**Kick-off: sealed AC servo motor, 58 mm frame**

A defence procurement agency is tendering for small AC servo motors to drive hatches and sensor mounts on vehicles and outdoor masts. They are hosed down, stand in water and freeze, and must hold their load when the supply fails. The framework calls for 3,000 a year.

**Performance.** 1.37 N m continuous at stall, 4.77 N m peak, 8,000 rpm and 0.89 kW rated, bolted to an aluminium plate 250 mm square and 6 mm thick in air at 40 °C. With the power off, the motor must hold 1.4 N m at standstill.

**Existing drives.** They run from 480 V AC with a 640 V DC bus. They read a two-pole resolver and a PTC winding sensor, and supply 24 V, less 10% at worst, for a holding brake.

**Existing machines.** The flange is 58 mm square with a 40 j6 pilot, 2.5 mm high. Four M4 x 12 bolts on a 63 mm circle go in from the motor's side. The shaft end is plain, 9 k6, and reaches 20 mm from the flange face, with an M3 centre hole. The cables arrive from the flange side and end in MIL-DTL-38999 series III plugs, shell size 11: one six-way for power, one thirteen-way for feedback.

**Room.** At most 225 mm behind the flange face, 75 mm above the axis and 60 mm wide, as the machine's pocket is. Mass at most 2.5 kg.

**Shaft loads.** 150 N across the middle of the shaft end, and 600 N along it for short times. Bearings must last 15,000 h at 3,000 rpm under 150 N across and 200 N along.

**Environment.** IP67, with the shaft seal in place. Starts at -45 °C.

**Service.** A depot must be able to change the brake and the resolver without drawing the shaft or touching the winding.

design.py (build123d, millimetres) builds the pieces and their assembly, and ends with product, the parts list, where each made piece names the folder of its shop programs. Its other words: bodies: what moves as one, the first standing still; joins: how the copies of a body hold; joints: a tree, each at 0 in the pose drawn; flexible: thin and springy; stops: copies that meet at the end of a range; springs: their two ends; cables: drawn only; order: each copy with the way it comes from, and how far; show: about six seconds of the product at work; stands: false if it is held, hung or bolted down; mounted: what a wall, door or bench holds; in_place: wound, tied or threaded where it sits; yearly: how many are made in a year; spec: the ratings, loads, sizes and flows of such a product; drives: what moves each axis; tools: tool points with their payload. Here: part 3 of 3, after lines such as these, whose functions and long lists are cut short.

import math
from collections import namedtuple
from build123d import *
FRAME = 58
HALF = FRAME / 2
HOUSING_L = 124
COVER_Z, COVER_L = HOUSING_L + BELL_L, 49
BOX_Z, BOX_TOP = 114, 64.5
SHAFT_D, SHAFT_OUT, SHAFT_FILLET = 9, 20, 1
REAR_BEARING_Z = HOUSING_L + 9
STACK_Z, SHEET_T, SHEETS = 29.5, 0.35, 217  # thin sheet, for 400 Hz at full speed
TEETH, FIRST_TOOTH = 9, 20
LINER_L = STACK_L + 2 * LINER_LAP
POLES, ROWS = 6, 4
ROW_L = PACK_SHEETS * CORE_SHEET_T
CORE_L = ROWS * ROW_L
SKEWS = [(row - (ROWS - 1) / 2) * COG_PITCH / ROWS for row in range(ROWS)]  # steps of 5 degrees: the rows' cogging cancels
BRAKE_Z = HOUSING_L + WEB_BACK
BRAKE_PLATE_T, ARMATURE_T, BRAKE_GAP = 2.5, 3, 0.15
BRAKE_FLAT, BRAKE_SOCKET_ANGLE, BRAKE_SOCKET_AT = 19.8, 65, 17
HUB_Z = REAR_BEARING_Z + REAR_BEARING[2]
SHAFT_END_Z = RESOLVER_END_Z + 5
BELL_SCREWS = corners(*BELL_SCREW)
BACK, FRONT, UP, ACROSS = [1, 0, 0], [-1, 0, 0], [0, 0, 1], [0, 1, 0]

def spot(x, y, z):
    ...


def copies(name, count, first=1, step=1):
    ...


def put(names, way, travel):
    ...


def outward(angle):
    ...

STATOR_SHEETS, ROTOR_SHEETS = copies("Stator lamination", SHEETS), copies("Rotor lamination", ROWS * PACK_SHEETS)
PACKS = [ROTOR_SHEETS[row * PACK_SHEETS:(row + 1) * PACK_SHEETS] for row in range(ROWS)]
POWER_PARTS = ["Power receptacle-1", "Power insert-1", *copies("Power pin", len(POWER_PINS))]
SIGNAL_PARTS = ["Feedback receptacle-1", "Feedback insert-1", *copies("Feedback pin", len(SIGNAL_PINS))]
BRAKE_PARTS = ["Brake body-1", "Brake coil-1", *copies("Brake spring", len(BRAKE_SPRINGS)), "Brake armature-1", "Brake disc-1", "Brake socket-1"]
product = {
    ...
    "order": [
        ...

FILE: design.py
        {"group": "stator", "steps": [
            {"put": STATOR_SHEETS[:1]},
            *[put(sheet, BACK, 2) for sheet in STATOR_SHEETS[1:]],
            put("Tooth insulator-1", FRONT, 5),
            put(copies("Slot liner", TEETH), BACK, LINER_L + 2),
            put("Tooth insulator-2", BACK, 5),
            {"put": copies("Coil", TEETH), "in_place": "wound"},
            put("Thermistor-1", BACK, 12),
            put("Connection board-1", BACK, 8),
        ]},
        put("@stator", BACK, HOUSING_L - STACK_Z + 12),
        {"put": ["Potting-1"], "in_place": "poured"},
        put(["Front bearing inner-1", "Front bearing outer-1"], FRONT, 20),  # a push fit, J7
        put("Bore shim-1", FRONT, 12),
        put("Bore circlip-1", FRONT, 10),
        {"group": "rotor", "steps": [
            {"put": ["Shaft-1"]},
            put("Balance plate-1", BACK, SHAFT_END_Z - STACK_Z + 5),
            put(copies("Core key", 2), UP, 5),
            *[step for row, pack in enumerate(PACKS) for step in (
                {"group": f"pack {row + 1}", "steps": [{"put": pack[:1]}, *[put(sheet, BACK, 2) for sheet in pack[1:]]]},
                put(f"@pack {row + 1}", BACK, SHAFT_END_Z - STACK_Z - row * ROW_L + 2))],
            put("Balance plate-2", BACK, SHAFT_END_Z - STACK_Z - CORE_L + 2),
            *[put(f"Magnet-{i + 1}", outward(360 * (i // ROWS) / POLES + SKEWS[i % ROWS]), 5) for i in range(POLES * ROWS)],
            {"put": ["Magnet band-1"], "in_place": "wound"},
            put(["Rear bearing inner-1", "Rear bearing outer-1"], BACK, SHAFT_END_Z - REAR_BEARING_Z + 2),
            put("Key-1", UP, 5),
        ]},
        put("@rotor", BACK, HOUSING_L + SHAFT_OUT + 2),  # on a guide, against a sleeve under the front bearing's inner ring
        put("Shaft shim-1", FRONT, SHAFT_OUT + 9),
        put("Shaft circlip-1", FRONT, SHAFT_OUT + 8),
        put("Dowel-1", BACK, 8),
        {"group": "bell", "steps": [
            {"put": ["End bell-1"]},
            put("O-ring-1", FRONT, 6),
            put("O-ring-2", BACK, 6),
            put("Wave washer-1", FRONT, 25),
            put(["Dowel-2", "Dowel-5"], BACK, 15),
            put(["Dowel-3", "Dowel-4"], UP, 8),
        ]},
        put("@bell", BACK, SHAFT_END_Z - HOUSING_L + 8),
        *[{"put": [f"Bell screw-{i + 1}"], "path": [[12, 0, 0], [0, math.copysign(10, x), 0]]} for i, (x, y) in enumerate(BELL_SCREWS)],
        put(["Phase socket-1", "Thermistor socket-1"], UP, 8),  # drawn up the neck on the stator's leads, and set down on their ledges
        {"group": "box", "steps": [  # wired on the bench
            {"put": ["Terminal box-1"]},
            put(copies("Receptacle gasket", 2), FRONT, 5),
            put(POWER_PARTS, FRONT, 12),
            put(SIGNAL_PARTS, FRONT, 12),
            put(copies("Receptacle screw", 8), FRONT, 30),
        ]},
        put("Box gasket-1", UP, 10),
        put("Earth lug-1", UP, 6),
        put("Lock washer-1", UP, 6),
        put("Earth screw-1", UP, 12),
        put(["Phase plug-1", "Two way plug-1"], UP, 10),  # with the box held over its pad
        put("@box", UP, 15),  # the brake's and the resolver's plugs go down the neck and out through the window
        put(copies("Box screw", 4), UP, 45),
        {"put": ["Lead anchor-1"], "in_place": "poured"},
        put("Brake hub-1", BACK, SHAFT_END_Z - HUB_Z + 2),
        put(BRAKE_PARTS, BACK, SHAFT_END_Z - BRAKE_Z + 4),
        put(copies("Brake screw", 3), BACK, 35),
        {"put": ["Two way plug-2"], "path": [[-4.2, 0, 0], [10 * v for v in outward(BRAKE_SOCKET_ANGLE)]]},
        put("Resolver carrier-1", BACK, SHAFT_END_Z - BRAKE_Z + 2),
        put(copies("Carrier screw", 2), BACK, 45),
        put("Spacer sleeve-1", BACK, SHAFT_END_Z - HUB_Z),
        put("Key-2", UP, 5),
        put(["Resolver stator-1", "Resolver rotor-1"], BACK, 25),
        put("Disc spring-1", BACK, 8),
        put("Shaft nut-1", BACK, 8),  # 80 degrees on from first touch, with the shaft's front end held in a collet
        put("Resolver socket-1", UP, 8),
        {"put": ["Resolver plug-1"], "path": [[-4.2, 0, 0], [0, 0, 10]]},
        put(copies("Resolver clamp", 3), BACK, 20),
        put(copies("Clamp screw", 3), BACK, 25),  # tightened once the resolver is turned to the winding's zero
        put("Rear cover-1", BACK, COVER_L),
        put(copies("Sealing washer", 4), BACK, 8),
        put(copies("Cover screw", 4), BACK, 62),
        put(["Shaft seal-1", "Seal spring-1"], FRONT, SHAFT_OUT + 8),
        put("Rating plate-1", ACROSS, 5),
    ],
    "show": [
        {"move": {"brake": BRAKE_GAP}, "seconds": 0.3},
        {"move": {"shaft": 180}, "seconds": 1},
        {"move": {"shaft": -180}, "seconds": 1.4},
        {"move": {"shaft": 1080}, "seconds": 3, "steady": True},
        {"move": {"brake": 0}, "seconds": 0.3},
    ],
    "stands": False,
    "mounted": ["Housing-1"],
    "spec": {
        "size": [SHAFT_OUT + COVER_Z + COVER_L, FRAME, HALF + BOX_TOP + 1.8],
        "grams": 2170,  # an estimate: 1.9 kg for the motor and 0.27 kg for its brake
        "volts": 480, "watts": 890, "ip": 67,
        "mates": [["Housing-1", "PCD 63"]],
        # The 600 N are a limit for short times; the front bearing lasts 16,700 h at 3,000 rpm under 150 N across and 200 N outward along the shaft, and longer if they push inward
        "loads": [{"on": "Shaft-1", "newtons": 150, "way": [0, 0, -1], "at": spot(0, 0, -SHAFT_OUT / 2)},
                  {"on": "Shaft-1", "newtons": 600, "way": BACK, "at": spot(0, 0, -SHAFT_OUT)},
                  {"joint": "shaft", "newton_metres": 4.77}],
    },
}
